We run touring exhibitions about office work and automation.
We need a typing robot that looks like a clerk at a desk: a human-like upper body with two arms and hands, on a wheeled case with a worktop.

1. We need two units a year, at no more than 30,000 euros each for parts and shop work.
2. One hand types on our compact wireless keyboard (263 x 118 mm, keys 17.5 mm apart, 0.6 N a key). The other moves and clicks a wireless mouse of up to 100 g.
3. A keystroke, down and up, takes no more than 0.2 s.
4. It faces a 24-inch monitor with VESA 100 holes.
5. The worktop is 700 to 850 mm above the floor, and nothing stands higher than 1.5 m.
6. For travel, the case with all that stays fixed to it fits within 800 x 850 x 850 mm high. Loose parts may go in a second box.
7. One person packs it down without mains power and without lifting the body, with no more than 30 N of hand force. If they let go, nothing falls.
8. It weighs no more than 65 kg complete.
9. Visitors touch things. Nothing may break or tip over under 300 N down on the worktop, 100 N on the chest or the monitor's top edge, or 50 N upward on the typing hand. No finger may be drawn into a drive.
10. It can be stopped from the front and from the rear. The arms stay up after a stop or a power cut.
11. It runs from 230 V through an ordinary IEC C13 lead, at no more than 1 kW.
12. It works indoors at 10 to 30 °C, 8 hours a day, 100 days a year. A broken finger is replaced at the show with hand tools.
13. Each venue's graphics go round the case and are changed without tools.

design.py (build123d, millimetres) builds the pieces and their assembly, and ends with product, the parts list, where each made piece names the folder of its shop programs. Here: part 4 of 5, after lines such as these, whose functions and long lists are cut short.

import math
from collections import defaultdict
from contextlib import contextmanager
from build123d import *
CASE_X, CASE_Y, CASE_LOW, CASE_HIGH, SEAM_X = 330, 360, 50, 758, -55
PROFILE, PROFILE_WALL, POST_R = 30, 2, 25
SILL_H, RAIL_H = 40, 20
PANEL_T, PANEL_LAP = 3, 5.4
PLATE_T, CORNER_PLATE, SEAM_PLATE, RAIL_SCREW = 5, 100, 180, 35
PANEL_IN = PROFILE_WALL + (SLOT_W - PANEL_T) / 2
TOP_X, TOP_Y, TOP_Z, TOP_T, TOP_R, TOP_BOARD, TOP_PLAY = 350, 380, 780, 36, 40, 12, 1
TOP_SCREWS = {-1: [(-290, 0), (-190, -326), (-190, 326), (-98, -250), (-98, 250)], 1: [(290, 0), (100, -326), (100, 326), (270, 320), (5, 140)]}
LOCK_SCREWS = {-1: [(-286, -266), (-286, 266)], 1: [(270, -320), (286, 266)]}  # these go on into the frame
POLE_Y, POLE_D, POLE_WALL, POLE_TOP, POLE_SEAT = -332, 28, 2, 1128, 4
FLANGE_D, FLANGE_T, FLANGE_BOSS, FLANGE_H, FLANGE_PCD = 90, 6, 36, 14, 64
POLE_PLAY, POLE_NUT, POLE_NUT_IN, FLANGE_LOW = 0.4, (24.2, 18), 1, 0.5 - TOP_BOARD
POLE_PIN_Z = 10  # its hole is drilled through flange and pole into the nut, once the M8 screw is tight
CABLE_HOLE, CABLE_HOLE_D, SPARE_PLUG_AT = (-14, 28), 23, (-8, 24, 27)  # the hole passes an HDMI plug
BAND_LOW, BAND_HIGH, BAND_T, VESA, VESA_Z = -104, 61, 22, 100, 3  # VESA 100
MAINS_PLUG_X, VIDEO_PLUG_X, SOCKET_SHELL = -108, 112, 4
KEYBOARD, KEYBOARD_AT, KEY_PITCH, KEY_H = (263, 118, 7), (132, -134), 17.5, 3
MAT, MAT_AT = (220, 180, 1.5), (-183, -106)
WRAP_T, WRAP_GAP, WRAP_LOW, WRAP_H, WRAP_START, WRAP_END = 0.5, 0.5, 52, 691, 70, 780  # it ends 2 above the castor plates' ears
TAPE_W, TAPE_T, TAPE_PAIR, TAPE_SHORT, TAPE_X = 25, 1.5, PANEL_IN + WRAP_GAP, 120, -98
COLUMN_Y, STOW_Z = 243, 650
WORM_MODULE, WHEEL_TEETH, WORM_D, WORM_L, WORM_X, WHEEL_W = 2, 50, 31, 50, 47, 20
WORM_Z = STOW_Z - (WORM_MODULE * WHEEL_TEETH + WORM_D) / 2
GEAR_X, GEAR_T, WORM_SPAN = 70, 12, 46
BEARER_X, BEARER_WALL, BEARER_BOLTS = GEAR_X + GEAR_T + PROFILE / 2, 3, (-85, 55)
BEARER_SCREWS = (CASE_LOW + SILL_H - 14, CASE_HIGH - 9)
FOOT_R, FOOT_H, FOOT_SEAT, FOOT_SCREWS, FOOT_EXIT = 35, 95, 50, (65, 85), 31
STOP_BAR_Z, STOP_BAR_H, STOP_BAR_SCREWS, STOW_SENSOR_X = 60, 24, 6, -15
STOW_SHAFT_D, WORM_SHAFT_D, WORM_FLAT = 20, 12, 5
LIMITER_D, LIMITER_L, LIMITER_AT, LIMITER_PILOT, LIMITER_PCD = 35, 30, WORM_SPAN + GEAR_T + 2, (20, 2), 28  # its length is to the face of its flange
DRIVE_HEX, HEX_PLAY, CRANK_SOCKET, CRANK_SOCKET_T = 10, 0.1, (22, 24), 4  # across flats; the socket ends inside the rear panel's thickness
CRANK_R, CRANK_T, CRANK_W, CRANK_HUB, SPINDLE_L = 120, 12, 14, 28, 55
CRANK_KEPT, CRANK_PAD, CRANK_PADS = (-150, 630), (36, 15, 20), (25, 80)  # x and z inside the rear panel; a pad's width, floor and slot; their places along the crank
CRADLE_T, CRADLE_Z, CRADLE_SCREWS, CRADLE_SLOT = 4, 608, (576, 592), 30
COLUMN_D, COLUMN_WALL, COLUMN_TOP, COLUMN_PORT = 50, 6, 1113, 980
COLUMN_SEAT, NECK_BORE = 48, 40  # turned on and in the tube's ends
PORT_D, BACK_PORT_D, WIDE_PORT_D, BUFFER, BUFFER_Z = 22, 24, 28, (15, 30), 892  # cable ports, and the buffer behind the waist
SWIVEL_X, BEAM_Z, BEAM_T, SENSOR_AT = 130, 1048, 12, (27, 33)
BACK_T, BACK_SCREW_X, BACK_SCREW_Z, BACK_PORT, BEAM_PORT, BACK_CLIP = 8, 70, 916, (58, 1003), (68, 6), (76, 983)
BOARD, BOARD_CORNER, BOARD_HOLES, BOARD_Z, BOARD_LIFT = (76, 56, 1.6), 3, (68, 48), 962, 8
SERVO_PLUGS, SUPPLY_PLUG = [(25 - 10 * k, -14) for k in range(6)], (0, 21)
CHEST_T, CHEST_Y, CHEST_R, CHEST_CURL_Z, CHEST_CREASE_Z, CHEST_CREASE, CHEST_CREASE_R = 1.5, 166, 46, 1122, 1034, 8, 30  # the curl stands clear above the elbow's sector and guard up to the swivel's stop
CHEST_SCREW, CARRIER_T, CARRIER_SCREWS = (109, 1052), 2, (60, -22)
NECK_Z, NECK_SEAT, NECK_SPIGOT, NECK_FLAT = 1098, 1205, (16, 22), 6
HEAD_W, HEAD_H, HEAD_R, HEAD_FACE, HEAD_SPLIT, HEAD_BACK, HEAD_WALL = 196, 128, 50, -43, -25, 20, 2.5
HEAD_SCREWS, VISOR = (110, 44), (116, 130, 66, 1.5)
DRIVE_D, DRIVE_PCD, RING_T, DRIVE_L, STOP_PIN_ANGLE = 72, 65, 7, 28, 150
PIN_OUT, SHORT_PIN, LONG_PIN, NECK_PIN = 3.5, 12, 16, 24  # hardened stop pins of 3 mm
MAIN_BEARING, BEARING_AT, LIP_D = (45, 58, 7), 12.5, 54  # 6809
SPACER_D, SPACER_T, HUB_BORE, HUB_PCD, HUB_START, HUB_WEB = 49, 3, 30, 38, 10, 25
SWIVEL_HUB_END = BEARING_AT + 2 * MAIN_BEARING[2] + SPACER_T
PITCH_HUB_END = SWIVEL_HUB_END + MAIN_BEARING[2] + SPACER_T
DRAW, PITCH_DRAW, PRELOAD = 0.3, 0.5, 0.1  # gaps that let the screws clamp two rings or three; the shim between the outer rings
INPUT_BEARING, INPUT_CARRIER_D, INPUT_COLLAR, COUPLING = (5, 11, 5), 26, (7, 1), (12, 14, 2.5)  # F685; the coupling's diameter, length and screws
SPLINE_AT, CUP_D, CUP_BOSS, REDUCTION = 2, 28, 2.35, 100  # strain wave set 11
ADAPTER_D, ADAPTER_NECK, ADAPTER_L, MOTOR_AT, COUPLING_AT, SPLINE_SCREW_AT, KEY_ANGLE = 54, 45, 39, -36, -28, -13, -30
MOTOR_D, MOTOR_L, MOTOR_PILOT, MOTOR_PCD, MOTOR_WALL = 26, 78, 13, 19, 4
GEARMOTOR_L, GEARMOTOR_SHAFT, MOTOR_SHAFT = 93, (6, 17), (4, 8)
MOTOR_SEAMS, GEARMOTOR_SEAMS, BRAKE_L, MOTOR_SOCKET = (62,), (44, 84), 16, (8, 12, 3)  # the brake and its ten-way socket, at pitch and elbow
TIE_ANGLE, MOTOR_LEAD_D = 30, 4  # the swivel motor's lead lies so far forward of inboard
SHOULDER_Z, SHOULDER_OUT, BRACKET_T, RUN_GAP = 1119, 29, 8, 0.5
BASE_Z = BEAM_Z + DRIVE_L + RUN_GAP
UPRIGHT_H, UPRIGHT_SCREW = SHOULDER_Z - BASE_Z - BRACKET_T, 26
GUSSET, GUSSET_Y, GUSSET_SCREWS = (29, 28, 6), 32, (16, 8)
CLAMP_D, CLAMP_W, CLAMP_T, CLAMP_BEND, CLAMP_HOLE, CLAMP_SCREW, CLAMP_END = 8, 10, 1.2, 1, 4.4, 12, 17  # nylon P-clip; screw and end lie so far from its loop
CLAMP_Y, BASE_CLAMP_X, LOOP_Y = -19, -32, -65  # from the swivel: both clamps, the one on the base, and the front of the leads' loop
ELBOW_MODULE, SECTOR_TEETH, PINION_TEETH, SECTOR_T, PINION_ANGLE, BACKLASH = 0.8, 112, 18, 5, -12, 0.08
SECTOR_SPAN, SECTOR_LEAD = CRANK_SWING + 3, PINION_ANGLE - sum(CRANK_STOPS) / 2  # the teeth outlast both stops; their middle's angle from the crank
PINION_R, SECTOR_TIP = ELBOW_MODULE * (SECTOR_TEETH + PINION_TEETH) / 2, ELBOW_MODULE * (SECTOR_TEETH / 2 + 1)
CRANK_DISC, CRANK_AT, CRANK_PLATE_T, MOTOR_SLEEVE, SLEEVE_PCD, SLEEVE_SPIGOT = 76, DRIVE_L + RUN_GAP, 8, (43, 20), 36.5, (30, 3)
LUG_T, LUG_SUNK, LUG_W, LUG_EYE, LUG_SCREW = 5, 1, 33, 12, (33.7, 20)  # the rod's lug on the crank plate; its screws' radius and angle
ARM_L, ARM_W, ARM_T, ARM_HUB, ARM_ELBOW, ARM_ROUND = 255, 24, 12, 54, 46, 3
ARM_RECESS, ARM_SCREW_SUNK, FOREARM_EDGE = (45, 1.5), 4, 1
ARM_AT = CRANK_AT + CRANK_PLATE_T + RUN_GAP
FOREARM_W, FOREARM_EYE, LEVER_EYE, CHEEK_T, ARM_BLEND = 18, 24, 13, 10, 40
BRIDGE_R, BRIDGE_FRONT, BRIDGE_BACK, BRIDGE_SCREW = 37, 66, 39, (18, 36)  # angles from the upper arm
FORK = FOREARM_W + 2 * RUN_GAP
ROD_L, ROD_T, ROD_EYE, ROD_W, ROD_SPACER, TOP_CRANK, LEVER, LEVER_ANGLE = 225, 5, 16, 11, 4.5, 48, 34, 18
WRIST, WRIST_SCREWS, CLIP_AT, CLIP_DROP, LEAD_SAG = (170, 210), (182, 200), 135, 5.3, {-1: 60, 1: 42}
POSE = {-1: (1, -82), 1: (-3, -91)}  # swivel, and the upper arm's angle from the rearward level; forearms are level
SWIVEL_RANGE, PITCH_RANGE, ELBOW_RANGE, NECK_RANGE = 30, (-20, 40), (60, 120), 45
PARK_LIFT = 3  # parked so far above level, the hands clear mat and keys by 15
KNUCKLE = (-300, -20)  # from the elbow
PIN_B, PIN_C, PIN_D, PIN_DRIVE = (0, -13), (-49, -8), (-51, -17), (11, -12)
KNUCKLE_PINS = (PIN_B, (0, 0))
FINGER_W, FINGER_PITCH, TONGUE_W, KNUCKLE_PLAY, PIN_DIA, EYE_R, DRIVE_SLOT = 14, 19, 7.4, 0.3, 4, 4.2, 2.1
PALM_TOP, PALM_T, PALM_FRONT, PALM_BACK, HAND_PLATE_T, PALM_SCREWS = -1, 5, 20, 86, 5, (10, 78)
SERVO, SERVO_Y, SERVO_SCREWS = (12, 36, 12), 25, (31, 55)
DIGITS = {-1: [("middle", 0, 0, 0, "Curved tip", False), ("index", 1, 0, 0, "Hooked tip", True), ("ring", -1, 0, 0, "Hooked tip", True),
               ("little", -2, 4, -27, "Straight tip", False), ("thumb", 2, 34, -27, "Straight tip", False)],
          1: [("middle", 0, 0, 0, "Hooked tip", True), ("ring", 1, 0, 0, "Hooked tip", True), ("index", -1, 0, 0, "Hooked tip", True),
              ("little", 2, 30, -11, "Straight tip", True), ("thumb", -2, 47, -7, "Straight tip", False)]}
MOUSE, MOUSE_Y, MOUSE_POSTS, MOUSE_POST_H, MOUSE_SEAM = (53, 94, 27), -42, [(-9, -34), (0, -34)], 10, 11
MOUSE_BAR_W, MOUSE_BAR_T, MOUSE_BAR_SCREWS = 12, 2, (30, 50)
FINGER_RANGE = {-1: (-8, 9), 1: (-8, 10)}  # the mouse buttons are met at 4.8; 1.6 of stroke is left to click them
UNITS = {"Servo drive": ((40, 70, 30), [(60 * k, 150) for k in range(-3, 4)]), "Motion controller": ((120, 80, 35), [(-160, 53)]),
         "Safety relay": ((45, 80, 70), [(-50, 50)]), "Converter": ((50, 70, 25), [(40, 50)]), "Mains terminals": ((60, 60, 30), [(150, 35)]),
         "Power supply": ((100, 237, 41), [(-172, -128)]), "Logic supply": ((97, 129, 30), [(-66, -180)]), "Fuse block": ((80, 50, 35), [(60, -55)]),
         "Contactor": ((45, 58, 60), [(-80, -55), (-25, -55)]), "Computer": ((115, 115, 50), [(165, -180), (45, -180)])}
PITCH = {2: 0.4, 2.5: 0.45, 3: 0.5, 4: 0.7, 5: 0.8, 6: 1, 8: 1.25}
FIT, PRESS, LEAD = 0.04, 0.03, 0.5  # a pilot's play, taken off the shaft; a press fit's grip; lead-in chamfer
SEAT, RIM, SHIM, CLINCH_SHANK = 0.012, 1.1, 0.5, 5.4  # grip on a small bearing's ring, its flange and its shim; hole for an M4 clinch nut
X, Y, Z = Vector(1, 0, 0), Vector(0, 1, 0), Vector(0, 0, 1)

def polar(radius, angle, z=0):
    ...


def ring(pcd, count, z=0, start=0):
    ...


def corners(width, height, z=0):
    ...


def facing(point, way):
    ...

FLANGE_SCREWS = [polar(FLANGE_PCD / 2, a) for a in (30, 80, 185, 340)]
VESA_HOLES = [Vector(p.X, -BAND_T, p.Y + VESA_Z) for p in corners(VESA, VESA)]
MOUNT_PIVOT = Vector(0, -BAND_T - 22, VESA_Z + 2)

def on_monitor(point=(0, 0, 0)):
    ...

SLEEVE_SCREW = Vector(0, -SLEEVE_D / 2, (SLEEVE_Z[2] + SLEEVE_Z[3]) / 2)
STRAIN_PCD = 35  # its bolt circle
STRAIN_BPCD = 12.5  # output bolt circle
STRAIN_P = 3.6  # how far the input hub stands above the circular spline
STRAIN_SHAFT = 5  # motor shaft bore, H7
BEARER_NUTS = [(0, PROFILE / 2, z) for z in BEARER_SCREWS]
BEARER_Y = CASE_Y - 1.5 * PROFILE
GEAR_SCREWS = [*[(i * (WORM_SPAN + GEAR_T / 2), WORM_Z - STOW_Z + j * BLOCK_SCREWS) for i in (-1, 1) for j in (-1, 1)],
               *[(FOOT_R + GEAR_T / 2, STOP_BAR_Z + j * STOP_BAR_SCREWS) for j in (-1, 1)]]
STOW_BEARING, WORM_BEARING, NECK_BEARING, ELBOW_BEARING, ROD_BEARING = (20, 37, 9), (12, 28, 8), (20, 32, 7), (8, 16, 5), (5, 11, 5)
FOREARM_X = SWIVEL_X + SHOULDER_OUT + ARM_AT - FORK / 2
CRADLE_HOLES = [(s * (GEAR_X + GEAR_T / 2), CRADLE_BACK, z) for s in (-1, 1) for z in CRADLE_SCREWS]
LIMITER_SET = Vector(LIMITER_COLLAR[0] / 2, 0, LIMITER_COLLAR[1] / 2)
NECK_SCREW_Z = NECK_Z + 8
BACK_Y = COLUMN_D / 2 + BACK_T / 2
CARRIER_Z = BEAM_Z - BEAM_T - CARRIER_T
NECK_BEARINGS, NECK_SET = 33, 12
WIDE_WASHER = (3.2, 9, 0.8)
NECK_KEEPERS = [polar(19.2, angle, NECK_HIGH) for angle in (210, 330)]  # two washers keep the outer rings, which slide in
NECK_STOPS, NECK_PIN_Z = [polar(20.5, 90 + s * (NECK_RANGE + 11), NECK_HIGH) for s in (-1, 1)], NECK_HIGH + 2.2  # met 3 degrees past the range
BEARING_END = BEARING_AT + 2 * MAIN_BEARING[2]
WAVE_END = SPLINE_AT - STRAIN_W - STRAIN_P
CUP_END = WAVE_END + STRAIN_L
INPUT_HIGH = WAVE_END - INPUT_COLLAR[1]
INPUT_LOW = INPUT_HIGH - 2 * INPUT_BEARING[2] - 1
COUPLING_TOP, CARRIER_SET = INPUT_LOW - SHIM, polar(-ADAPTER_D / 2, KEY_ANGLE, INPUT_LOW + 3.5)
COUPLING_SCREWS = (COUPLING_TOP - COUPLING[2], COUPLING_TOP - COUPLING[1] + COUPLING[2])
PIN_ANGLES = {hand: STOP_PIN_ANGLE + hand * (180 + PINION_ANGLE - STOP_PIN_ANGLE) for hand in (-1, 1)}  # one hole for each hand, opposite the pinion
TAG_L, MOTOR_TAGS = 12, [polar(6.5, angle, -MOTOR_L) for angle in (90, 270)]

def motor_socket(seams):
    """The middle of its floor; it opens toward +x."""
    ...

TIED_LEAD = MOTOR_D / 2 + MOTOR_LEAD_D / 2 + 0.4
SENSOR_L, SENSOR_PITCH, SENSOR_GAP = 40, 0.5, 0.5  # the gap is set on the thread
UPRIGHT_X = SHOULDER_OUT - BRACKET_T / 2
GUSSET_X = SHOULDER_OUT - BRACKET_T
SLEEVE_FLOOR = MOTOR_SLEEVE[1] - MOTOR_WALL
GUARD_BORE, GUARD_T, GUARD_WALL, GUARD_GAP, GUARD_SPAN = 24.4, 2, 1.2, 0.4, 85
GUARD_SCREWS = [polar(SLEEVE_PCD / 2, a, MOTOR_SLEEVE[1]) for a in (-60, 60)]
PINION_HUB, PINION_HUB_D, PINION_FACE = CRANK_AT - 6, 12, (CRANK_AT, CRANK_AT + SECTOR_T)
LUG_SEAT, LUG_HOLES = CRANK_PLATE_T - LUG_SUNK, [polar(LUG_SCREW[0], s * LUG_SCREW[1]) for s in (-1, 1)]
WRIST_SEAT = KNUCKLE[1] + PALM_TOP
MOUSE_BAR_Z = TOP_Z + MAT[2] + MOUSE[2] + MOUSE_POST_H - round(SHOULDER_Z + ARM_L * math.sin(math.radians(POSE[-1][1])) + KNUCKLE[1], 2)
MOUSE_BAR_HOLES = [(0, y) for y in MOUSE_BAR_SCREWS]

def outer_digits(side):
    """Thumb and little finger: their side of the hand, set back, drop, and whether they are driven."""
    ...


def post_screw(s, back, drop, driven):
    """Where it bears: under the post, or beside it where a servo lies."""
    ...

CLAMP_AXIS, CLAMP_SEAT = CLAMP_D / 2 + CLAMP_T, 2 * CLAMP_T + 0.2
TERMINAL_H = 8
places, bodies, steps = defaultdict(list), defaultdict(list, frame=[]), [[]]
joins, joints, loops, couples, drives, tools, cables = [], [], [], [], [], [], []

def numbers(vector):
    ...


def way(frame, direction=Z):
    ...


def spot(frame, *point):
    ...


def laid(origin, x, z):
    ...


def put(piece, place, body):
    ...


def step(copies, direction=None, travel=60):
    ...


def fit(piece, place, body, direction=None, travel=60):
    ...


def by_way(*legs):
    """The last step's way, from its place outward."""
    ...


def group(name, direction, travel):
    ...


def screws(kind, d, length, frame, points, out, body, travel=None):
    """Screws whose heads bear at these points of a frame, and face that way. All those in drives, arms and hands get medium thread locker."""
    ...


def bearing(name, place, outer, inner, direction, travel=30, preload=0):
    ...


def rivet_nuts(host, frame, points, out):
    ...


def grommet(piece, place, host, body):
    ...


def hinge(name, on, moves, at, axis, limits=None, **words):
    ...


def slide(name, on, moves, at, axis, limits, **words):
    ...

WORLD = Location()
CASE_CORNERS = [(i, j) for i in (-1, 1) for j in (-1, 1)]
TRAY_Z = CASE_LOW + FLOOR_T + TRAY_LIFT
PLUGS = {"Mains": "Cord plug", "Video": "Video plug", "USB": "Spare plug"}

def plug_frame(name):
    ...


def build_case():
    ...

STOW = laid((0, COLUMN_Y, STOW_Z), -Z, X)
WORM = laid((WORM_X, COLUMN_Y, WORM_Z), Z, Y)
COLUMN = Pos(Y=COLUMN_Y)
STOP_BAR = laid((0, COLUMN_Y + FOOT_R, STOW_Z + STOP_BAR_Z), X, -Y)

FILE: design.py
def build_limiter():
    """Set to 3 N m, it lets go at 25 N on the handle: 59 N m at the column, 1.2 kN along the worm and 72 MPa in the wheel's teeth."""
    seat, face = WORM * Pos(Z=LIMITER_AT), WORM * Pos(Z=LIMITER_AT + LIMITER_L)
    halves = step([put("Limiter hub", seat, "crank"), put("Limiter flange", seat, "crank socket")], Y, 30)
    screws("Set", 4, 8, seat, [(WORM_FLAT + 8, 0, LIMITER_SET.Z)], X, "crank")
    fit("Crank socket", face, "crank socket", Y, 15)
    screws("Cap", 2.5, 8, face, ring(LIMITER_PCD, 6, CRANK_SOCKET_T), Z, "crank socket", 30)
    return halves


def build_winding_gear():
    with group("winding gear", Z, 720):
        fit("Stow shaft", STOW, "torso")
        fit("Stow key", STOW, "torso", -Z, 15)
        with group("column", X, 130):
            foot = fit("Column foot", STOW, "torso")
            grommet("Wide grommet", STOW * facing((-FOOT_EXIT, FOOT_R, 0), Y), foot, "torso")
            fit("Column", COLUMN, "torso", Z, 60)
            screws("Cap", 5, 16, STOW, [(-x, 0, FOOT_R) for x in FOOT_SCREWS], Z, "torso")
        wheel = fit("Worm wheel", STOW, "torso", X, 60)
        for s in (-1, 1):
            bearing("Stow", STOW * facing((0, 0, s * GEAR_X), Z * s), "frame", "torso", X * s)
        with group("worm", -Z, 60):
            fit("Worm shaft", WORM, "crank")
            fit("Worm key", WORM, "crank", Z, 15)
            worm = fit("Worm", WORM, "crank", Y, 190)
            fit("Worm spacer", WORM * Pos(Z=WORM_L / 2), "crank", Y, 140)
            blocks = []
            for s in (-1, 1):  # face to face; the blocks are pushed up to them before their screws are tightened
                bearing("Worm", WORM * facing((0, 0, s * WORM_SPAN), Z * s), "frame", "crank", Y * s, 110)
                blocks.append(fit("Worm block", laid((0, COLUMN_Y + s * WORM_SPAN, WORM_Z), X, -Y * s), "frame", Y * s, 110))
            limiter = build_limiter()
        bar = fit("Stop bar", STOP_BAR, "frame", Y, 40)
        for s, name in SIDES.items():
            plate = laid((s * GEAR_X, COLUMN_Y, STOW_Z), -Y * s, -X * s)
            fit(f"{name.capitalize()} gear plate", plate, "frame", X * s, 30)
            screws("Cap", 5, 20, plate, [(-s * x, y, -GEAR_T) for x, y in GEAR_SCREWS[:4]], -Z, "frame")
            screws("Cap", 5, 20, plate, [(-s * x, y, -GEAR_T) for x, y in GEAR_SCREWS[4:]], -Z, "frame")
            bearer = Pos(s * BEARER_X, BEARER_Y)
            with group(f"{name} bearer", X * s, 30):
                rivet_nuts(fit(f"{name.capitalize()} bearer", bearer, "frame"), bearer, BEARER_NUTS, Y)
            screws("Cap", 6, 16, bearer, [(s * (BEARER_WALL - PROFILE / 2), 0, STOW_Z + z) for z in BEARER_BOLTS], X * s, "frame", 50)
        fit("Sensor", STOP_BAR * Pos(STOW_SENSOR_X, 0, -SENSOR_GAP), "frame", Y, 45)
        fit("Sensor nut", STOP_BAR * facing((STOW_SENSOR_X, 0, -GEAR_T), -Z), "frame", Y, 40)
        cradle = fit("Arm cradle", WORLD, "frame", -Y, 30)
        screws("Cap", 5, 16, WORLD, [Vector(p) - Y * CRADLE_T for p in CRADLE_HOLES], -Y, "frame")
        joins.extend([fit("Cradle pad", Pos(s * FOREARM_X, 0, CRADLE_Z), "frame", Z, 20), cradle, "glue"] for s in SIDES)
    by_way(-Y * 60, Z * 720)
    screws("Cap", 5, 16, WORLD, [(s * BEARER_X, CASE_Y - PROFILE + PROFILE_WALL, z) for s in (-1, 1) for z in BEARER_SCREWS], Y, "frame", 50)
    # The arms are parked under power, with shoulders square, upper arms plumb and forearms just above level, and their brakes keep them so. Then wrap, head and
    # worktops come off, and the crank goes into its socket. The worm runs in lithium EP2 grease: 40 N m asks 17 N at the crank.
    parked = {f"{name} {axis}": value for s, name in SIDES.items() for axis, value in (("swivel", -POSE[s][0]), ("pitch", 90 + POSE[s][1]), ("elbow", PARK_LIFT - 90 - POSE[s][1]))}
    hinge("stow", "frame", "torso", STOW.position, X, (0, 90), after=parked)
    hinge("crank", "frame", "crank", WORM.position, -Y, (0, 90 * WHEEL_TEETH), holds_by=[wheel, worm], after=parked)
    hinge("limiter", "crank", "crank socket", spot(WORM, 0, 0, LIMITER_AT + LIMITER_L), -Y, holds_by=limiter)
    couples.append({"follows": "stow", "drive": "crank", "ratio": 1 / WHEEL_TEETH, "between": [wheel, worm]})
    return [{"joint": "stow", "at": 0, "between": ["Column foot-1", bar]}, {"joint": "stow", "at": 90, "between": ["Column foot-1", blocks[0]]}]


def build_crank(panel_copy):
    """It is kept inside the case, where only the mouse top's two screws give it up."""
    crank = laid((CRANK_KEPT[0], CASE_Y - PANEL_IN - PANEL_T - CRANK_PAD[0] / 2, CRANK_KEPT[1]), -X, Z)
    pads = step([put("Crank pad", crank * laid(X * along, Y, X), "frame") for along in CRANK_PADS])
    joins.extend([pad, panel_copy, "glue"] for pad in pads)
    by_way(-Y * 100, Z * 200)
    with group("winding crank", Z, 30):
        fit("Winding crank", crank, "winding crank")
        fit("Crank spindle", crank * Pos(Z=CRANK_T - SPINDLE_L), "winding crank", Z, 60)
        screws("Set", 5, 8, crank, [(0, DRIVE_HEX / 2 + 8, CRANK_T / 2)], Y, "winding crank")
        fit("Crank handle", crank * Pos(CRANK_R, 0, CRANK_T), "winding crank", Z, 20)
    by_way(Z * 30, -Y * 100, Z * 200)
    slide("crank out", "frame", "winding crank", crank.position, Z, (0, 30), loose=True)


def build_input(frame, seated, fixed, rotor):
    """The wave generator on its own bearings."""
    out = way(frame)
    carrier = fit("Input carrier", frame, fixed)
    for z, side in ((INPUT_LOW, 1), (INPUT_HIGH, -1)):
        joins.append([bearing("Input", frame * facing(Z * z, Z * side), fixed, rotor, -out * side, 15)[0], carrier, "press"])
    fit("Input shaft", frame, rotor, out, 25)
    fit("Small shim", frame * Pos(Z=COUPLING_TOP), rotor, -out, 10)
    fit("Coupling", frame, rotor, -out, 15)
    screws("Set", 2.5, 3, frame, [(STRAIN_SHAFT / 2 + 3, 0, COUPLING_SCREWS[0])], X, rotor)
    wave = fit("Wave generator", frame * seated, rotor, out, 20)
    for side in (X, Y):
        screws("Set", 2, 3, frame, [side * (STRAIN_SHAFT / 2 + 3) + Z * (WAVE_END + STRAIN_P / 2)], side, rotor)
    return wave


def build_drive(joint, frame, turn, hub_piece, motor_piece, plate, fixed, moving, hand=1):
    """A strain wave drive on a plate of that thickness; its output stands turned by that angle."""
    out, output, rotor, seated = way(frame), frame * Rot(Z=turn), joint + " rotor", Pos(Z=SPLINE_AT) * Rot(X=180)
    with group(joint + " output", out, 50):
        hub_copy = fit(hub_piece, output, moving)
        joins.append([fit("Pilot pin", output, moving, out, 20), hub_copy, "press"])
        flexspline = fit("Flexspline", output * seated, moving, -out, 30)
        joins.append([flexspline, hub_copy, "glue"])  # flange compound: the screws' friction alone holds only the peak torque
        screws("Cap", 2, 6, output, ring(STRAIN_BPCD, 6, CUP_END - CUP_BOSS), -Z, moving)
        middle = frame * Pos(Z=BEARING_AT + MAIN_BEARING[2])
        bearing("Main", frame * Pos(Z=BEARING_AT), fixed, moving, out, 40, -PRELOAD / 2)
        fit("Preload shim", middle * Pos(Z=-PRELOAD / 2), fixed, out, 40)  # takes up the pair's play, back to back
        bearing("Main", middle, fixed, moving, out, 40, PRELOAD / 2)
        housing = fit("Drive housing", frame, fixed, out, 40)
        joins.append([fit("Long stop pin", frame * Pos(polar(DRIVE_PCD / 2, PIN_ANGLES[hand], DRIVE_L + PIN_OUT - LONG_PIN)), fixed, out, 20), housing, "press"])
        fit("Spline ring", frame, fixed, -out, 30)
        fit("Circular spline", frame * seated, fixed, -out, 20)
    screws("Cap", 3, 25 if plate > 10 else 20, frame, ring(DRIVE_PCD, 6, -plate), -Z, fixed)
    with group(joint + " motor", -out, 25):
        fit("Motor adapter", frame, fixed)
        key = frame * Rot(Z=KEY_ANGLE)
        motor = step([put(motor_piece, key * Pos(Z=MOTOR_AT), fixed), put(motor_piece + " shaft", key * Pos(Z=MOTOR_AT), rotor)], -out, 30)
        screws("Cap", 2.5, 8, key, ring(MOTOR_PCD, 4, MOTOR_AT + MOTOR_WALL, 45), Z, fixed)
        with group(joint + " input", out, 50):
            wave = build_input(key, seated, fixed, rotor)
        screws("Set", 4, 8, key, [(-(INPUT_CARRIER_D - FIT / 2) / 2 - 8, 0, CARRIER_SET.Z)], -X, fixed, 20)
        screws("Set", 2.5, 3, key, [(MOTOR_SHAFT[0] / 2 - 0.5 + 3, 0, COUPLING_SCREWS[1])], X, rotor, 30)
    for point in ring(STRAIN_PCD, 6, SPLINE_SCREW_AT):
        screws("Cap", 2.5, 20, frame, [point], -Z, fixed, 47)
    fit("Hub spacer", output * Pos(Z=BEARING_END), moving, out, 30)
    return motor, wave, flexspline


def drive_joint(joint, parts, on, moves, at, axis, limits, **words):
    """48 mN m through 100 to 1, at 70 %."""
    motor, wave, flexspline = parts
    hinge(joint, on, moves, at, axis, limits)
    hinge(joint + " rotor", on, joint + " rotor", at, axis)
    couples.append({"follows": joint + " rotor", "drive": joint, "ratio": -REDUCTION, "between": [wave, flexspline], "unit": True})
    drives.append({"joint": joint, "by": motor, "rated": 3.3, "peak": 8, "speed": 120} | words)


SIDES = {-1: "right", 1: "left"}


def arm_frames(side):
    """The swivel's frame, and a function that lays a piece across the arm's plane at a point (rearward, up) from the pitch axis."""
    shoulder = Pos(side * SWIVEL_X, COLUMN_Y, SHOULDER_Z) * Rot(Z=POSE[side][0])
    across = lambda point, z, angle=0, facing_way=side: shoulder * laid((side * (SHOULDER_OUT + z), point.X, point.Y), (0, *tuple(polar(1, angle))[:2]), X * facing_way)
    elbow = polar(ARM_L, POSE[side][1])
    lever = elbow + polar(LEVER, LEVER_ANGLE)
    opening = math.degrees(math.acos((TOP_CRANK ** 2 + lever.length ** 2 - ROD_L ** 2) / (2 * TOP_CRANK * lever.length)))
    crank = math.degrees(math.atan2(lever.Y, lever.X)) + opening
    hand = shoulder * Pos(side * (SHOULDER_OUT + ARM_AT - FORK / 2), elbow.X + KNUCKLE[0], elbow.Y + KNUCKLE[1])
    return shoulder, across, elbow, lever, crank, hand


def swivel_frame(side):
    return Pos(side * SWIVEL_X, COLUMN_Y, BEAM_Z) * Rot(Z=90 - 90 * side + 180 - STOP_PIN_ANGLE)


def lead_clip(side):
    """On the forearm's underside."""
    shoulder, across, elbow, *_ = arm_frames(side)
    heel, wrist = polar(ARM_ELBOW / 2, -87), Vector(-WRIST[0], WRIST_SEAT - 10)
    along = (heel - wrist).normalized()
    return across(elbow + heel - along * CLIP_AT, ARM_AT - FORK / 2, math.degrees(math.atan2(along.Y, along.X)), 1) * laid((0, 0, 0), Z, Y)


def back_clip(side):
    """Takes the leads' pull off the board's plugs."""
    return laid((side * BACK_CLIP[0], COLUMN_Y + COLUMN_D / 2 + BACK_T, BACK_CLIP[1]), Z, -Y)


def clamp_frames(side):
    """On the beam and on the shoulder's base; they point outboard."""
    turn = Rot(Z=90 - 90 * side)
    return Pos(side * BEAM_PORT[0], COLUMN_Y + CLAMP_Y, BEAM_Z) * turn, arm_frames(side)[0] * Pos(side * BASE_CLAMP_X, CLAMP_Y, -UPRIGHT_H) * turn


def tie_frame(side):
    return Pos(side * SWIVEL_X, COLUMN_Y, BEAM_Z + MOTOR_AT - MOTOR_L) * Rot(Z=90 + side * (90 + TIE_ANGLE))


def pitch_frame(side):
    return arm_frames(side)[1](Vector(0, 0), 0, STOP_PIN_ANGLE - side * STOP_PIN_ANGLE)


def elbow_motor_frame(side):
    """Its socket faces forward."""
    return arm_frames(side)[1](polar(PINION_R, PINION_ANGLE), SLEEVE_FLOOR, PINION_ANGLE + 180)


def build_shoulder(side):
    """On the bench, with the beam."""
    name, (swivel, hang), o = SIDES[side], POSE[side], Vector(0, 0)
    shoulder, across, _, _, crank, _ = arm_frames(side)
    bracket, upper, plate, pinion = (f"{name} {word}" for word in ("shoulder", "upper arm", "crank plate", "pinion"))
    out, forward = way(shoulder, X * side), way(shoulder, -X)

    stack = swivel_frame(side)
    parts = build_drive(f"{name} swivel", stack, swivel - 180 + STOP_PIN_ANGLE, "Swivel hub", "Servomotor", BEAM_T, "torso", bracket)
    drive_joint(f"{name} swivel", parts, "torso", bracket, stack.position, Z, (-SWIVEL_RANGE - swivel, SWIVEL_RANGE - swivel))
    joins.append([fit("Motor tape", stack * Pos(Z=MOTOR_AT - MOTOR_L + 11), "torso", -Z, 30), parts[0][0], "glue"])
    joins.append([fit("Motor tie", tie_frame(side) * Pos(Z=24.5), "torso"), parts[0][0], "tie"])
    steps[-1][-1]["in_place"] = "tied"
    ear = Pos(side * (SWIVEL_X + SENSOR_AT[0]), COLUMN_Y + SENSOR_AT[1], BEAM_Z)
    fit("Sensor", ear * Pos(Z=BASE_Z - BEAM_Z - SENSOR_GAP), "torso", -Z, 50)
    fit("Sensor nut", ear, "torso", Z, 35)

    base, upright = shoulder * Pos(Z=BASE_Z - SHOULDER_Z) * Rot(Z=90 - 90 * side), across(o, -BRACKET_T / 2, 0, 1)
    with group(f"{name} bracket", Z, 30):
        fit("Shoulder base", base, bracket)
        fit("Shoulder upright", upright, bracket, Z, 30)
        screws("Countersunk", 3, 16, base, [(UPRIGHT_X, s * UPRIGHT_SCREW, 0) for s in (-1, 1)], -Z, bracket)
        step([put("Gusset", base * laid((GUSSET_X, s * GUSSET_Y, BRACKET_T), -X, Y), bracket) for s in (-1, 1)], Z, 40)
        screws("Countersunk", 3, 12, base, [(GUSSET_X - GUSSET_SCREWS[0], s * GUSSET_Y, 0) for s in (-1, 1)], -Z, bracket)
        screws("Button", 3, 14, base, [(SHOULDER_OUT, s * GUSSET_Y, BRACKET_T + GUSSET_SCREWS[1]) for s in (-1, 1)], X, bracket)
    screws("Cap", 2.5, 12, base, ring(HUB_PCD, 6, BRACKET_T, 30), Z, bracket)

    for clamp, body in zip(clamp_frames(side), ("torso", bracket)):
        fit("Lead clamp", clamp, body, Z, 15)
        screws("Button", 4, 8, clamp, [(CLAMP_SCREW, 0, CLAMP_SEAT)], Z, body)

    start = STOP_PIN_ANGLE - side * STOP_PIN_ANGLE
    parts = build_drive(f"{name} pitch", pitch_frame(side), side * (hang - start), "Pitch hub", "Pitch motor", BRACKET_T, bracket, upper, side)
    # the brake holds 5 N m; winding down asks 2.5 at most
    drive_joint(f"{name} pitch", parts, bracket, upper, shoulder.position, forward, [v + 90 + hang for v in PITCH_RANGE], brake=True)

    centre, middle = polar(PINION_R, PINION_ANGLE), crank + SECTOR_LEAD
    mesh = PINION_ANGLE + 180 + 180 / PINION_TEETH + (PINION_ANGLE - middle) * SECTOR_TEETH / PINION_TEETH
    sleeve, gear = across(centre, 0, PINION_ANGLE), across(centre, 0, mesh)
    with group(f"{name} elbow motor", out, 130):
        fit("Motor sleeve", sleeve, bracket)
        motor = step([put("Elbow motor", elbow_motor_frame(side), bracket), put("Elbow motor shaft", gear * Pos(Z=SLEEVE_FLOOR), pinion)], -out, 40)
        screws("Cap", 2.5, 8, sleeve, ring(MOTOR_PCD, 4, MOTOR_SLEEVE[1], 45), Z, bracket)
        small = fit("Pinion", gear, pinion, out, 25)
        screws("Set", 3, 4, gear, [(2.5 + 4, 0, PINION_HUB + 3)], X, pinion)
    screws("Cap", 3, 16, sleeve, ring(SLEEVE_PCD, 3, -BRACKET_T), -Z, bracket)
    by_way(-out * 120, Y * 80)
    with group(f"{name} crank", out, 30):
        sector = fit("Crank plate", across(o, CRANK_AT, middle), plate)
        joins.append([bearing("Main", across(o, SWIVEL_HUB_END), plate, upper, out)[0], sector, "press"])
    fit("Pinion guard", across(o, 0, PINION_ANGLE), bracket, way(sleeve, X), 70)
    screws("Cap", 2.5, 8, sleeve, [p + Z * GUARD_T for p in GUARD_SCREWS], Z, bracket, 25)
    fit("Crank lug", across(o, CRANK_AT + LUG_SEAT + LUG_T / 2, middle, 1), plate, out, 20)
    screws("Cap", 3, 10, across(o, CRANK_AT + LUG_SEAT + LUG_T, middle), LUG_HOLES, Z, plate)
    fit("Hub spacer", across(o, PITCH_HUB_END - SPACER_T), upper, out, 20)
    hinge(f"{name} crank plate", bracket, plate, shoulder.position, forward)
    hinge(f"{name} pinion", bracket, pinion, sleeve.position, forward)
    couples.append({"follows": f"{name} pinion", "drive": f"{name} crank plate", "ratio": -SECTOR_TEETH / PINION_TEETH, "between": [small, sector]})
    # 1 N m through 112 to 18 and the rod, where its leverage is least (0.41, at 120 degrees); there the brake holds 3.3 N m, and forearm and hand weigh 1.5 at most
    drives.append({"joint": f"{name} elbow", "by": motor, "rated": 2.5, "peak": 4, "speed": 120, "brake": True, "with": f"{name} pitch"})


def build_arm(side):
    name, hang, o = SIDES[side], POSE[side][1], Vector(0, 0)
    shoulder, across, elbow, lever, crank, hand = arm_frames(side)
    upper, fore, plate, rod = (f"{name} {word}" for word in ("upper arm", "forearm", "crank plate", "rod"))
    out, forward, pivot = way(shoulder, X * side), way(shoulder, -X), polar(TOP_CRANK, crank)
    arm, cheek, forearm = across(o, ARM_AT, hang), across(elbow, ARM_AT - FORK - CHEEK_T, hang + 180), across(elbow, ARM_AT - FORK / 2, 0, 1)
    with group(f"{name} arm", out, 40):
        bar = fit("Upper arm", arm, upper)
        joins.append([fit("Stop pin", arm * Pos(DRIVE_PCD / 2, 0, -PIN_OUT), upper, -out, 15), bar, "press"])
        fit("Elbow shim", across(elbow, ARM_AT - RUN_GAP), upper, -out, 10)
        with group(f"{name} lower arm", -out, 30):
            lower = fit("Forearm", forearm, fore)
            for s in (-1, 1):
                joins.append([bearing("Elbow", forearm * facing((0, 0, s * FOREARM_W / 2), -Z * s), fore, upper, way(forearm) * s)[0], lower, "press"])
        fit("Elbow shim", across(elbow, ARM_AT - FORK), upper, -out, 10)
        fit(f"{name.capitalize()} elbow cheek", cheek, upper, -out, 30)
        fit("Elbow pin", cheek, upper, -out, 45)
        screws("Cap", 4, 30, cheek, [polar(BRIDGE_SCREW[0], side * BRIDGE_SCREW[1], 4.5)], -Z, upper)
        screws("Countersunk", 4, 12, arm, [(ARM_L, 0, ARM_T)], Z, upper)
    screws("Cap", 2.5, 12, arm, ring(HUB_PCD, 6, ARM_T - ARM_SCREW_SUNK, 30), Z, upper)

    seat, ends = ARM_AT - RUN_GAP, ((pivot, plate), (lever, fore))
    fit("Small shim", across(pivot, seat + ROD_SPACER - SHIM), plate, out, 20)
    fit("Rod spacer", across(lever, seat), fore, out, 20)
    with group(f"{name} link", out, 20):
        link = fit("Rod", across(pivot, seat + ROD_SPACER, math.degrees(math.atan2((lever - pivot).Y, (lever - pivot).X))), rod)
        for p, body in ends:
            joins.append([bearing("Rod", across(p, seat + ROD_SPACER), rod, body, out, 15)[0], link, "press"])
    for (p, body), length in zip(ends, (12, 20)):
        face = across(p, seat + ROD_SPACER + ROD_T)
        fit("Small shim", face, body, out, 10)  # keeps the washer off the outer ring
        fit("Washer M5", face * Pos(Z=SHIM), body, out, 10)
        screws("Cap", 5, length, face, [Z * (SHIM + 1)], Z, body)

    included = -hang
    hinge(f"{name} elbow", upper, fore, across(elbow, 0).position, forward, (included - ELBOW_RANGE[1], included - ELBOW_RANGE[0]))
    hinge(f"{name} rod", plate, rod, across(pivot, 0).position, forward)
    loops.append({"between": [rod, fore], "at": numbers(across(lever, seat + ROD_SPACER).position), "axis": numbers(forward)})
    joins.append([fit("Lead clip", lead_clip(side), fore, -Z, 10), lower, "glue"])
    build_hand(side, hand, fore)


def build_digit(side, hand, fore, palm_copy, digit):
    label, across, back, drop, tip_piece, driven = digit
    name, frame = f"{SIDES[side]} {label}", hand * Pos(across * FINGER_PITCH, back, drop)
    upper, lower, tip, rod = (f"{name} {word}" if driven else fore for word in ("link", "guide", "tip", "servo"))
    at, axis = lambda p: spot(frame, 0, *p), way(frame, X)
    entry = axis * (-1 if across < 0 else 1)
    pin = lambda p, body: fit("Finger pin", frame * laid((0, *p), Y, X), body, entry, 16)
    if driven:
        servo = step([put("Finger servo", frame, fore), put("Finger servo rod", frame, rod)], -Z, 30)
        screws("Cap", 2, 6, frame, [(0, y, PALM_TOP - 2.4) for y in SERVO_SCREWS], Z, fore)
    with group(name, Z, 50):
        end = fit(tip_piece, frame, tip)
        for piece, body, p in (("Lower link", lower, PIN_D), ("Upper link", upper, PIN_C)):
            link, copy = fit(piece, frame, body, Z, 30), pin(p, tip)
            joins.append([copy, end, "press"])
            if not driven:
                joins.append([copy, link, "glue"])  # a resting digit is glued solid, and comes off whole
    if drop:
        joins.extend([pin(p, fore), palm_copy, "press"] for p in KNUCKLE_PINS)
    if not driven:
        return end
    hinge(name, fore, upper, at((0, 0)), axis, FINGER_RANGE[side])
    hinge(f"{name} tip", upper, tip, at(PIN_C), axis)
    hinge(f"{name} guide", fore, lower, at(PIN_B), axis)
    slide(f"{name} servo", fore, rod, at(PIN_DRIVE), way(frame, Y), (-2, 2.5))
    loops.append({"between": [lower, tip], "at": numbers(at(PIN_D)), "axis": numbers(axis)})
    loops.append({"between": [upper, rod], "type": "slot", "at": numbers(at(PIN_DRIVE)), "axis": numbers(axis), "along": [0, 0, 1]})
    drives.append({"joint": name, "by": servo, "rated": 0.15, "peak": 0.18, "speed": 200})  # 15 N and 50 mm/s on a tail of 12
    return end

def build_hand(side, hand, fore):
    plate = hand * Pos(Z=PALM_TOP)
    with group(f"{SIDES[side]} hand", Z, 30):
        palm_copy = fit("Mouse palm" if side < 0 else "Key palm", hand, fore)
        tips = {digit[0]: build_digit(side, hand, fore, palm_copy, digit) for digit in DIGITS[side][:3]}
        for p in KNUCKLE_PINS:  # through the three middle fingers
            joins.append([fit("Knuckle pin", hand * laid((0, *p), Y, X), fore, way(hand, X), 56), palm_copy, "press"])
        for digit in DIGITS[side][3:]:
            build_digit(side, hand, fore, palm_copy, digit)
        fit("Mouse hand plate" if side < 0 else "Key hand plate", plate, fore, Z, 20)
        screws("Cap", 3, 10, plate, [(s * PALM_SCREWS[0], PALM_SCREWS[1], -PALM_T) for s in (-1, 1)], -Z, fore)
        for digit in outer_digits(side):
            seat = post_screw(*digit)
            length = PALM_TOP + HAND_PLATE_T - round(seat.Z)
            if not digit[-1]:
                fit("Washer M3", hand * facing(seat, -Z), fore, -Z, 10)
                seat -= Z * WIDE_WASHER[2]
            screws("Cap", 3, length, hand, [seat], -Z, fore)
        if side < 0:
            bar = hand * Pos(Z=MOUSE_BAR_Z)
            with group("mouse", -Z, 40):
                mouse = fit("Mouse", bar * Pos(0, MOUSE_Y, -MOUSE_POST_H - MOUSE[2]), fore)
                step([put("Mouse post", bar * Pos(x, y, -MOUSE_POST_H), fore) for x, y in MOUSE_POSTS], Z, 15)
                fit("Mouse bar", bar, fore, Z, 10)
                screws("Button", 3, 6, bar, [(x, y, MOUSE_BAR_T) for x, y in MOUSE_POSTS], Z, fore)
            screws("Cap", 3, 30, bar, MOUSE_BAR_HOLES, -Z, fore)
    screws("Countersunk", 4, 12, plate, [(0, -KNUCKLE[0] - x, HAND_PLATE_T) for x in WRIST_SCREWS], Z, fore)
    if side < 0:
        tools.append({"on": mouse, "at": numbers(spot(hand, 0, MOUSE_Y, MOUSE_BAR_Z)), "payload_kg": 0.1})
    else:
        tools.append({"on": tips["index"], "at": numbers(spot(hand, -FINGER_PITCH, -85, -43)), "payload_kg": 0.06})


NECK = COLUMN * Pos(Z=NECK_Z)
BACK = laid((0, COLUMN_Y + COLUMN_D / 2 + BACK_T, 0), X, -Y)
FINGER_BOARD = laid((0, COLUMN_Y + COLUMN_D / 2 + BACK_T + BOARD_LIFT, BOARD_Z), -X, Y)


def build_torso():
    beam = COLUMN * Pos(Z=BEAM_Z)
    with group("shoulders", Z, 230):
        beam_copy = fit("Beam", beam, "torso")
        back = fit("Back plate", BACK, "torso", -Z, 30)
        screws("Cap", 4, 20, beam, [(s * BACK_SCREW_X, BACK_Y, 0) for s in (-1, 1)], Z, "torso")
        for s in SIDES:
            grommet("Back grommet", BACK * facing((s * BACK_PORT[0], BACK_PORT[1], 0), -Z), back, "torso")
            grommet("Wide grommet", beam * Pos(s * BEAM_PORT[0], BEAM_PORT[1]), beam_copy, "torso")
            joins.append([fit("Lead clip", back_clip(s), "torso", Y, 10), back, "glue"])
        for s in SIDES:
            build_shoulder(s)
    for s in SIDES:
        screws("Button", 5, 20, beam, [(0, s * DRIVE_D / 2, -BEAM_T / 2)], Y * s, "torso")
        grommet("Column grommet", COLUMN * facing((s * COLUMN_D / 2, 0, COLUMN_PORT), X * s), "Column-1", "torso")
    screws("Button", 5, 14, BACK, [(0, BACK_SCREW_Z, 0)], -Z, "torso")
    step([put("Board standoff", FINGER_BOARD * Pos(p - Z * BOARD_LIFT), "torso") for p in corners(*BOARD_HOLES)], Y, 15)
    fit("Finger board", FINGER_BOARD, "torso", Y, 20)
    screws("Button", 3, 6, FINGER_BOARD, corners(*BOARD_HOLES, BOARD[2]), Z, "torso")
    with group("carrier", -Y, 80):
        carrier = fit("Chest carrier", COLUMN * Pos(Z=CARRIER_Z), "torso")
        for s in (-1, 1):
            joins.append([fit("Clinch nut", facing((s * CHEST_SCREW[0], CHEST_Y + CHEST_T + CARRIER_T, CHEST_SCREW[1]), Y), "torso", Y, 10), carrier, "press"])
    screws("Button", 4, 10, COLUMN, [(s * CARRIER_SCREWS[0], CARRIER_SCREWS[1], CARRIER_Z) for s in (-1, 1)], -Z, "torso")
    with group("neck", Z, 130):
        housing = fit("Neck housing", NECK, "torso")
        motor = step([put("Gearmotor", NECK, "torso"), put("Gearmotor shaft", NECK, "neck")], -Z, 30)
        screws("Cap", 2.5, 8, NECK, ring(MOTOR_PCD, 4, MOTOR_WALL, 45), Z, "torso")
        with group("neck shaft", Z, 60):
            shaft = fit("Neck shaft", NECK, "neck")
            for k in (1, 0):
                joins.append([bearing("Neck", NECK * Pos(Z=NECK_BEARINGS + k * NECK_BEARING[2]), "torso", "neck", -Z, 45)[1], shaft, "press"])
        step([put("Washer M3", NECK * Pos(p), "torso") for p in NECK_KEEPERS], Z, 10)
        screws("Button", 3, 6, NECK, [p + Z * WIDE_WASHER[2] for p in NECK_KEEPERS], Z, "torso")
        screws("Set", 3, 4, NECK, [(2.5 + 4, 0, NECK_SET)], X, "neck")
        joins.append([fit("Neck pin", NECK * facing((0, 0, NECK_PIN_Z), Y), "neck", Y, 30), shaft, "press"])
        joins.extend([fit("Stop pin", NECK * Pos(p + Z * (PIN_OUT - SHORT_PIN)), "torso", Z, 15), housing, "press"] for p in NECK_STOPS)
    for s in (-1, 1):
        screws("Button", 4, 10, COLUMN, [(0, s * (COLUMN_SEAT - FIT) / 2, NECK_SCREW_Z)], Y * s, "torso")
    hinge("neck", "torso", "neck", NECK.position, Z, (-NECK_RANGE, NECK_RANGE))
    drives.append({"joint": "neck", "by": motor, "rated": 1, "peak": 1.6, "speed": 60})


def build_covers():
    fit("Waist buffer", COLUMN * facing((0, -COLUMN_D / 2, BUFFER_Z), -Y), "torso", -Y, 20)
    fit("Chest cover", WORLD, "torso", -Y, 60)
    screws("Cap", 4, 6, WORLD, [(s * CHEST_SCREW[0], CHEST_Y, CHEST_SCREW[1]) for s in (-1, 1)], -Y, "torso")
    head = laid((0, COLUMN_Y, NECK_SEAT + HEAD_H / 2), X, Y)
    with group("head", Z, 60):
        front = fit("Head front", head, "head")
        joins.append([fit("Visor", head, "head", -Y, 10), front, "glue"])
        fit("Head back", head, "head", Y, 60)
        screws("Tapping", 2.9, 9.5, head, corners(*HEAD_SCREWS, HEAD_BACK), Z, "head")
    slide("head off", "neck", "head", NECK.position, Z, (0, 60), loose=True)


TOP = Pos(Z=TOP_Z)
POLE = TOP * Pos(Y=POLE_Y)


def build_pole(body):
    with group("pole", Z, 30):
        with group("pole and nut", None, 0):
            pole = fit("Pole", POLE * Pos(Z=-POLE_SEAT), body)
            joins.append([fit("Pole nut", POLE * Pos(Z=POLE_NUT_IN - POLE_SEAT), body, -Z, 25), pole, "solder"])  # silver brazed by torch
        flange = fit("Pole flange", POLE, body, -Z, 30)
        screws("Countersunk", 8, 25, POLE, [Z * FLANGE_LOW], -Z, body)
        joins.append([fit("Stop pin", POLE * facing((FLANGE_BOSS / 2 - 0.5, 0, POLE_PIN_Z), -X), body, X, 20), flange, "press"])  # keeps the pole from unscrewing
    return pole


def build_tops():
    # The keyboard top's three leads are pulled from the shelf, which the mouse top uncovers, and drawn up through the bush before it slides.
    unplugged = {f"{name} lead out": 15 for name in PLUGS}
    for (name, piece), joint in zip(PLUGS.items(), unplugged):
        fit(piece, plug_frame(name), f"{name} lead", Z, 20)
        slide(joint, "frame", f"{name} lead", plug_frame(name).position, Z, (0, unplugged[joint]), loose=True)
    for side, word in ((-1, "Mouse"), (1, "Keyboard")):
        body, under = f"{word.lower()} top", TOP * Pos(Z=-TOP_BOARD - PLATE_T)
        with group(body, X * side, 420):
            top = fit(f"{word} top", TOP, body)
            fit(f"{word} runner", under, body, -Z, 40)
            screws("Countersunk", 4, 16, TOP, TOP_SCREWS[side], Z, body)
            if side < 0:
                joins.append([fit("Mat", TOP * Pos(*MAT_AT), body, Z, 10), top, "glue"])
            else:
                joins.append([fit("Keyboard", TOP * Pos(*KEYBOARD_AT), body, Z, 20), top, "glue"])  # removable mounting tape
                pole = build_pole(body)
                screws("Countersunk", 4, 22, under * Pos(Y=POLE_Y), FLANGE_SCREWS, -Z, body)
        locks, undone = [f"{body} screw {k}" for k in (1, 2)], 30 * 360
        for lock, point in zip(locks, LOCK_SCREWS[side]):
            screws("Countersunk", 5, 22, TOP, [point], Z, lock)
            hinge(lock, "frame", lock, spot(TOP, point), Z, (0, undone), type="screw", pitch=PITCH[5], comes_out=True)
        slide(f"{body} off", "frame", body, (SEAM_X, 0, TOP_Z), X * side, (0, 420), loose=True, after=dict.fromkeys(locks, undone) | (unplugged if side > 0 else {}))
    with group("monitor", Z, 140):
        step([put(piece, on_monitor(), body) for piece in ("Monitor back", "Monitor rim", "Monitor screen")])
        # the mount's tilt and height are drawn clamped as set
        step([put("Mount plate", on_monitor(), body), put("Mount bolt", on_monitor(MOUNT_PIVOT) * Rot(Y=90), body), put("Mount sleeve", Pos(Y=POLE_Y), body)], way(on_monitor(), -Y), 30)
        screws("Button", 4, 10, on_monitor(), [p - Y * 2 for p in VESA_HOLES], -Y, body)
    screws("Set", 5, 6, Pos(Y=POLE_Y), [(0, -POLE_D / 2 - 6, SLEEVE_SCREW.Z)], -Y, body)
    joins.append([fit("Pole cap", Pos(0, POLE_Y, POLE_TOP), body, Z, 20), pole, "press"])
    for piece, x in (("Mains plug", MAINS_PLUG_X), ("Video plug", VIDEO_PLUG_X)):
        joins.append([fit(piece, on_monitor((x, -BAND_T / 2, BAND_LOW)), body, way(on_monitor(), -Z), 20), "Monitor back-1", "press"])  # plugged in
    grommet("Cable bush", POLE * Pos(*CABLE_HOLE, FLANGE_T), "Pole flange-1", body)
    fit("Spare plug", POLE * Pos(SPARE_PLUG_AT), body, Z, 40)  # stands on its own cable


def build_wrap(panels):
    on_panel = lambda out, x, y, z, lying: laid(Vector(x, y, z) - out * PANEL_IN, Z if lying else Z.cross(out), out)
    high, low = CASE_HIGH - RAIL_H, CASE_LOW + SILL_H
    strips = [("Short tape", on_panel(-Y, TAPE_X, -CASE_Y, z, False), panels[2]) for z in (high - TAPE_SHORT / 2, low + TAPE_SHORT / 2 + 2)]
    held = [("Long tape", on_panel(-Y, WRAP_START + TAPE_W / 2 + 2, -CASE_Y, (high + low) / 2, False), panels[3])]
    held += [("Short tape", on_panel(X * s, s * CASE_X, j * (CASE_Y - PROFILE - TAPE_SHORT / 2), high - TAPE_W / 2, True), panels[s > 0]) for s, j in CASE_CORNERS]
    copies = []
    for piece, place, host in strips + held:
        copies.append(fit(piece, place, "frame", way(place), 10))
        joins.append([copies[-1], host, "glue"])
    wrap = fit("Wrap", WORLD, "frame")
    steps[-1][-1]["in_place"] = "wound"
    joins.extend([copy, wrap, "glue"] for copy in copies[len(strips):])  # hook and loop side are drawn as one strip, and peel apart between their two glued backs
    lap = laid((WRAP_START + TAPE_W / 2 + 2, -CASE_Y - WRAP_GAP - WRAP_T, WRAP_LOW + WRAP_H / 2 - 1), X, -Y)
    joins.append([fit("Lap tape", lap, "frame", -Y, 10), wrap, "glue"])
    for piece in ("End tape", "Upper tape", "Lower tape"):
        joins.append([fit(piece, WORLD, "frame", -Y - X * 0.3, 20), wrap, "glue"])


def build():
    panels = build_case()
    build_crank(panels[4])
    stops = build_winding_gear()
    build_torso()
    for side in SIDES:
        build_arm(side)
    build_covers()
    build_wrap(panels)
    build_tops()
    return stops


# ---------------------------------------------------------------- cables

def cable(d, *corners, radius=None, finish="black rubber"):
    """Runs through corners of (body, point), which it rounds; round a corner on no body it hangs free."""
    points, through_points = [Vector(p) for _, p in corners], []
    legs = [b - a for a, b in zip(points, points[1:])]
    mark = lambda k, at, leg: through_points.append([corners[k][0], numbers(at), numbers(leg.normalized())])
    share = lambda k: legs[k].length / (1 if k in (0, len(legs) - 1) else 2)
    mark(0, points[0], legs[0])
    for k in range(1, len(legs)):
        reach = min((radius or 5 * d) * math.tan(math.radians(legs[k - 1].get_angle(legs[k])) / 2), share(k - 1), share(k))
        for leg, sign in ((legs[k - 1], -1), (legs[k], 1)):
            at = points[k] + leg.normalized() * (sign * reach)
            if corners[k][0] and min((at - Vector(through_points[-1][1])).length, (at - points[-1]).length) > d:
                mark(k, at, leg)
    mark(-1, points[-1], legs[-1])
    cables.append({"d": d, "finish": finish, "through": through_points})


def on(body, *points):
    return [(body, p) for p in points]


def terminal(name, along=0, which=0):
    (w, long, high), spots = UNITS[name]
    return Vector(spots[which][0] + along, spots[which][1] + long / 2 - 10, TRAY_Z + high + TERMINAL_H)


def above(point, z):
    return Vector(point.X, point.Y, z)


def wire(d, start, end, z, **words):
    cable(d, *on("frame", start, above(start, z), above(end, z), end), **words)


def harness(d, source, place, port, *rest):
    """From the tray up behind the gear, through the foot and the column at that place in the bundle, and out of a port."""
    x, n = place
    inside, outside, low, high = COLUMN_Y + n, COLUMN_Y + 88 + 1.2 * n, STOW_Z + FOOT_EXIT + n, COLUMN_PORT + 4.5 - abs(x)
    slack = [(x, COLUMN_Y - 10 - n, 230 - n), (x, COLUMN_Y + 10 - n, 115 - n), (x, outside, 115 - n)]  # a loop of 200, of which stowing takes 100
    run = on("frame", source, above(source, 230 - n), *slack, (x, outside, STOW_Z - 40))
    run += on("torso", (x, outside, low), (x, inside, low))
    cable(d, *run, *on("torso", (x, inside, high)) * port, *rest, radius=16)


def lay_arm_cables(side):
    name, (shoulder, across, elbow, _, _, hand) = SIDES[side], arm_frames(side)
    bracket, fore, first = f"{name} shoulder", f"{name} forearm", 0 if side < 0 else 4
    at = lambda x, y, z: Vector(side * x, COLUMN_Y + y, z)
    drive = lambda k: terminal("Servo drive", 12, first + k)
    inner, outer, d = COLUMN_PORT - 2.25, COLUMN_PORT + 2.25, MOTOR_LEAD_D

    tied, arch = lambda z, across=0: spot(tie_frame(side), TIED_LEAD, across, z), BEAM_Z - ADAPTER_L - 4
    harness(d, drive(0), (side * 6.75, -4.5), True, *on("torso", at(68, -4.5, inner), at(86, -6, arch), above(tied(0), arch), tied(4)))
    for tag in MOTOR_TAGS:
        end = spot(swivel_frame(side) * Rot(Z=KEY_ANGLE), tag + Z * (MOTOR_AT - TAG_L))
        sheath = tied(4, side * math.copysign(1.3, COLUMN_Y - end.Y))
        cable(1.5, *on("torso", end, end - Z * 6, above(sheath, end.Z - 6), sheath))
    encoder, sheath = spot(tie_frame(side), 3, 0, 0), spot(tie_frame(side), TIED_LEAD - 1, 0, 4)
    cable(1.5, *on("torso", encoder, encoder - Z * 7, above(sheath, encoder.Z - 7), sheath))

    # Some 100 of each lead lie free between the two clamps, which are 44 to 63 apart through the swivel's range
    def loop(k):
        fixed, moving = (lambda y, clamp=clamp, x=x: spot(clamp, x, side * (y - CLAMP_Y), CLAMP_AXIS) for clamp, x in zip(clamp_frames(side), (-k * d / 2, k * d / 2)))
        rise, front = fixed(BEAM_PORT[1] + 6), LOOP_Y - k * 2.5
        return [*on("torso", at(46 - 2 * k, k * 4.5, outer), above(rise, BEAM_Z - 34 + k), rise, fixed(front)), (None, moving(front)), *on(bracket, moving(CLAMP_Y - CLAMP_W / 2), moving(6))]

    for k, which, motor, seams, straight in ((-1, 1, pitch_frame(side) * Rot(Z=KEY_ANGLE) * Pos(Z=MOTOR_AT), MOTOR_SEAMS, 24), (1, 2, elbow_motor_frame(side), GEARMOTOR_SEAMS, 14)):
        harness(d, drive(which), (side * 2.25, k * 4.5), True, *loop(k), *on(bracket, *[spot(motor, motor_socket(seams) + X * out) for out in (straight, 0)]))
    back = lambda x, z: on("torso", at(BACK_PORT[0] + x, 4.5, z), at(BACK_PORT[0] + x, 22, BACK_PORT[1] + z - COLUMN_PORT))
    tail = at(SWIVEL_X + SENSOR_AT[0], SENSOR_AT[1], BASE_Z - SENSOR_GAP - SENSOR_L - 3)
    harness(3, terminal("Motion controller", 30 + side * 4), (side * 6.75, 4.5), True, *back(4, inner), *on("torso", at(BACK_PORT[0] + 4, 56, BACK_PORT[1]), at(105, 50, tail.Z - 13), tail - Z * 13, tail))

    driven = sorted((digit for digit in DIGITS[side] if digit[-1]), key=lambda digit: digit[1])
    for k, (_, place, set_back, drop, _, _) in enumerate(driven):
        socket_at = spot(FINGER_BOARD, *SERVO_PLUGS[k if side < 0 else k + 2], BOARD[2])
        lower, offset = 24 * (k % 2) + 3 * (k // 2), Vector(3.1 * (k % 2 - 0.5), 0, 3.1 * (k // 2 - 0.5))
        near = lambda rear, up, out: across(elbow + Vector(rear, up), out).position
        clip, servo = lead_clip(side) * Pos(offset - Z * CLIP_DROP), hand * Pos(place * FINGER_PITCH, set_back + SERVO_Y + SERVO[1], drop + PIN_DRIVE[1])
        middle, sag = ARM_AT - FORK / 2 + side * offset.X, LEAD_SAG[side] - offset.Z
        relief = [spot(back_clip(side), offset + Vector(0, side * y, -CLIP_DROP)) for y in (16, -16)]
        cable(3, *on("torso", socket_at, socket_at + Y * (22 + 3 * k), *relief, at(112, 48, 972 - 1.2 * lower)), *on(fore, near(24, 54 - lower, 11), near(96 - lower / 3, -8, middle), near(66, -sag, middle), near(0, -sag, middle),
              spot(clip, 0, 22, 0), spot(clip, 0, -24, 0), spot(servo, 0, 16, -3), servo.position), radius=80)
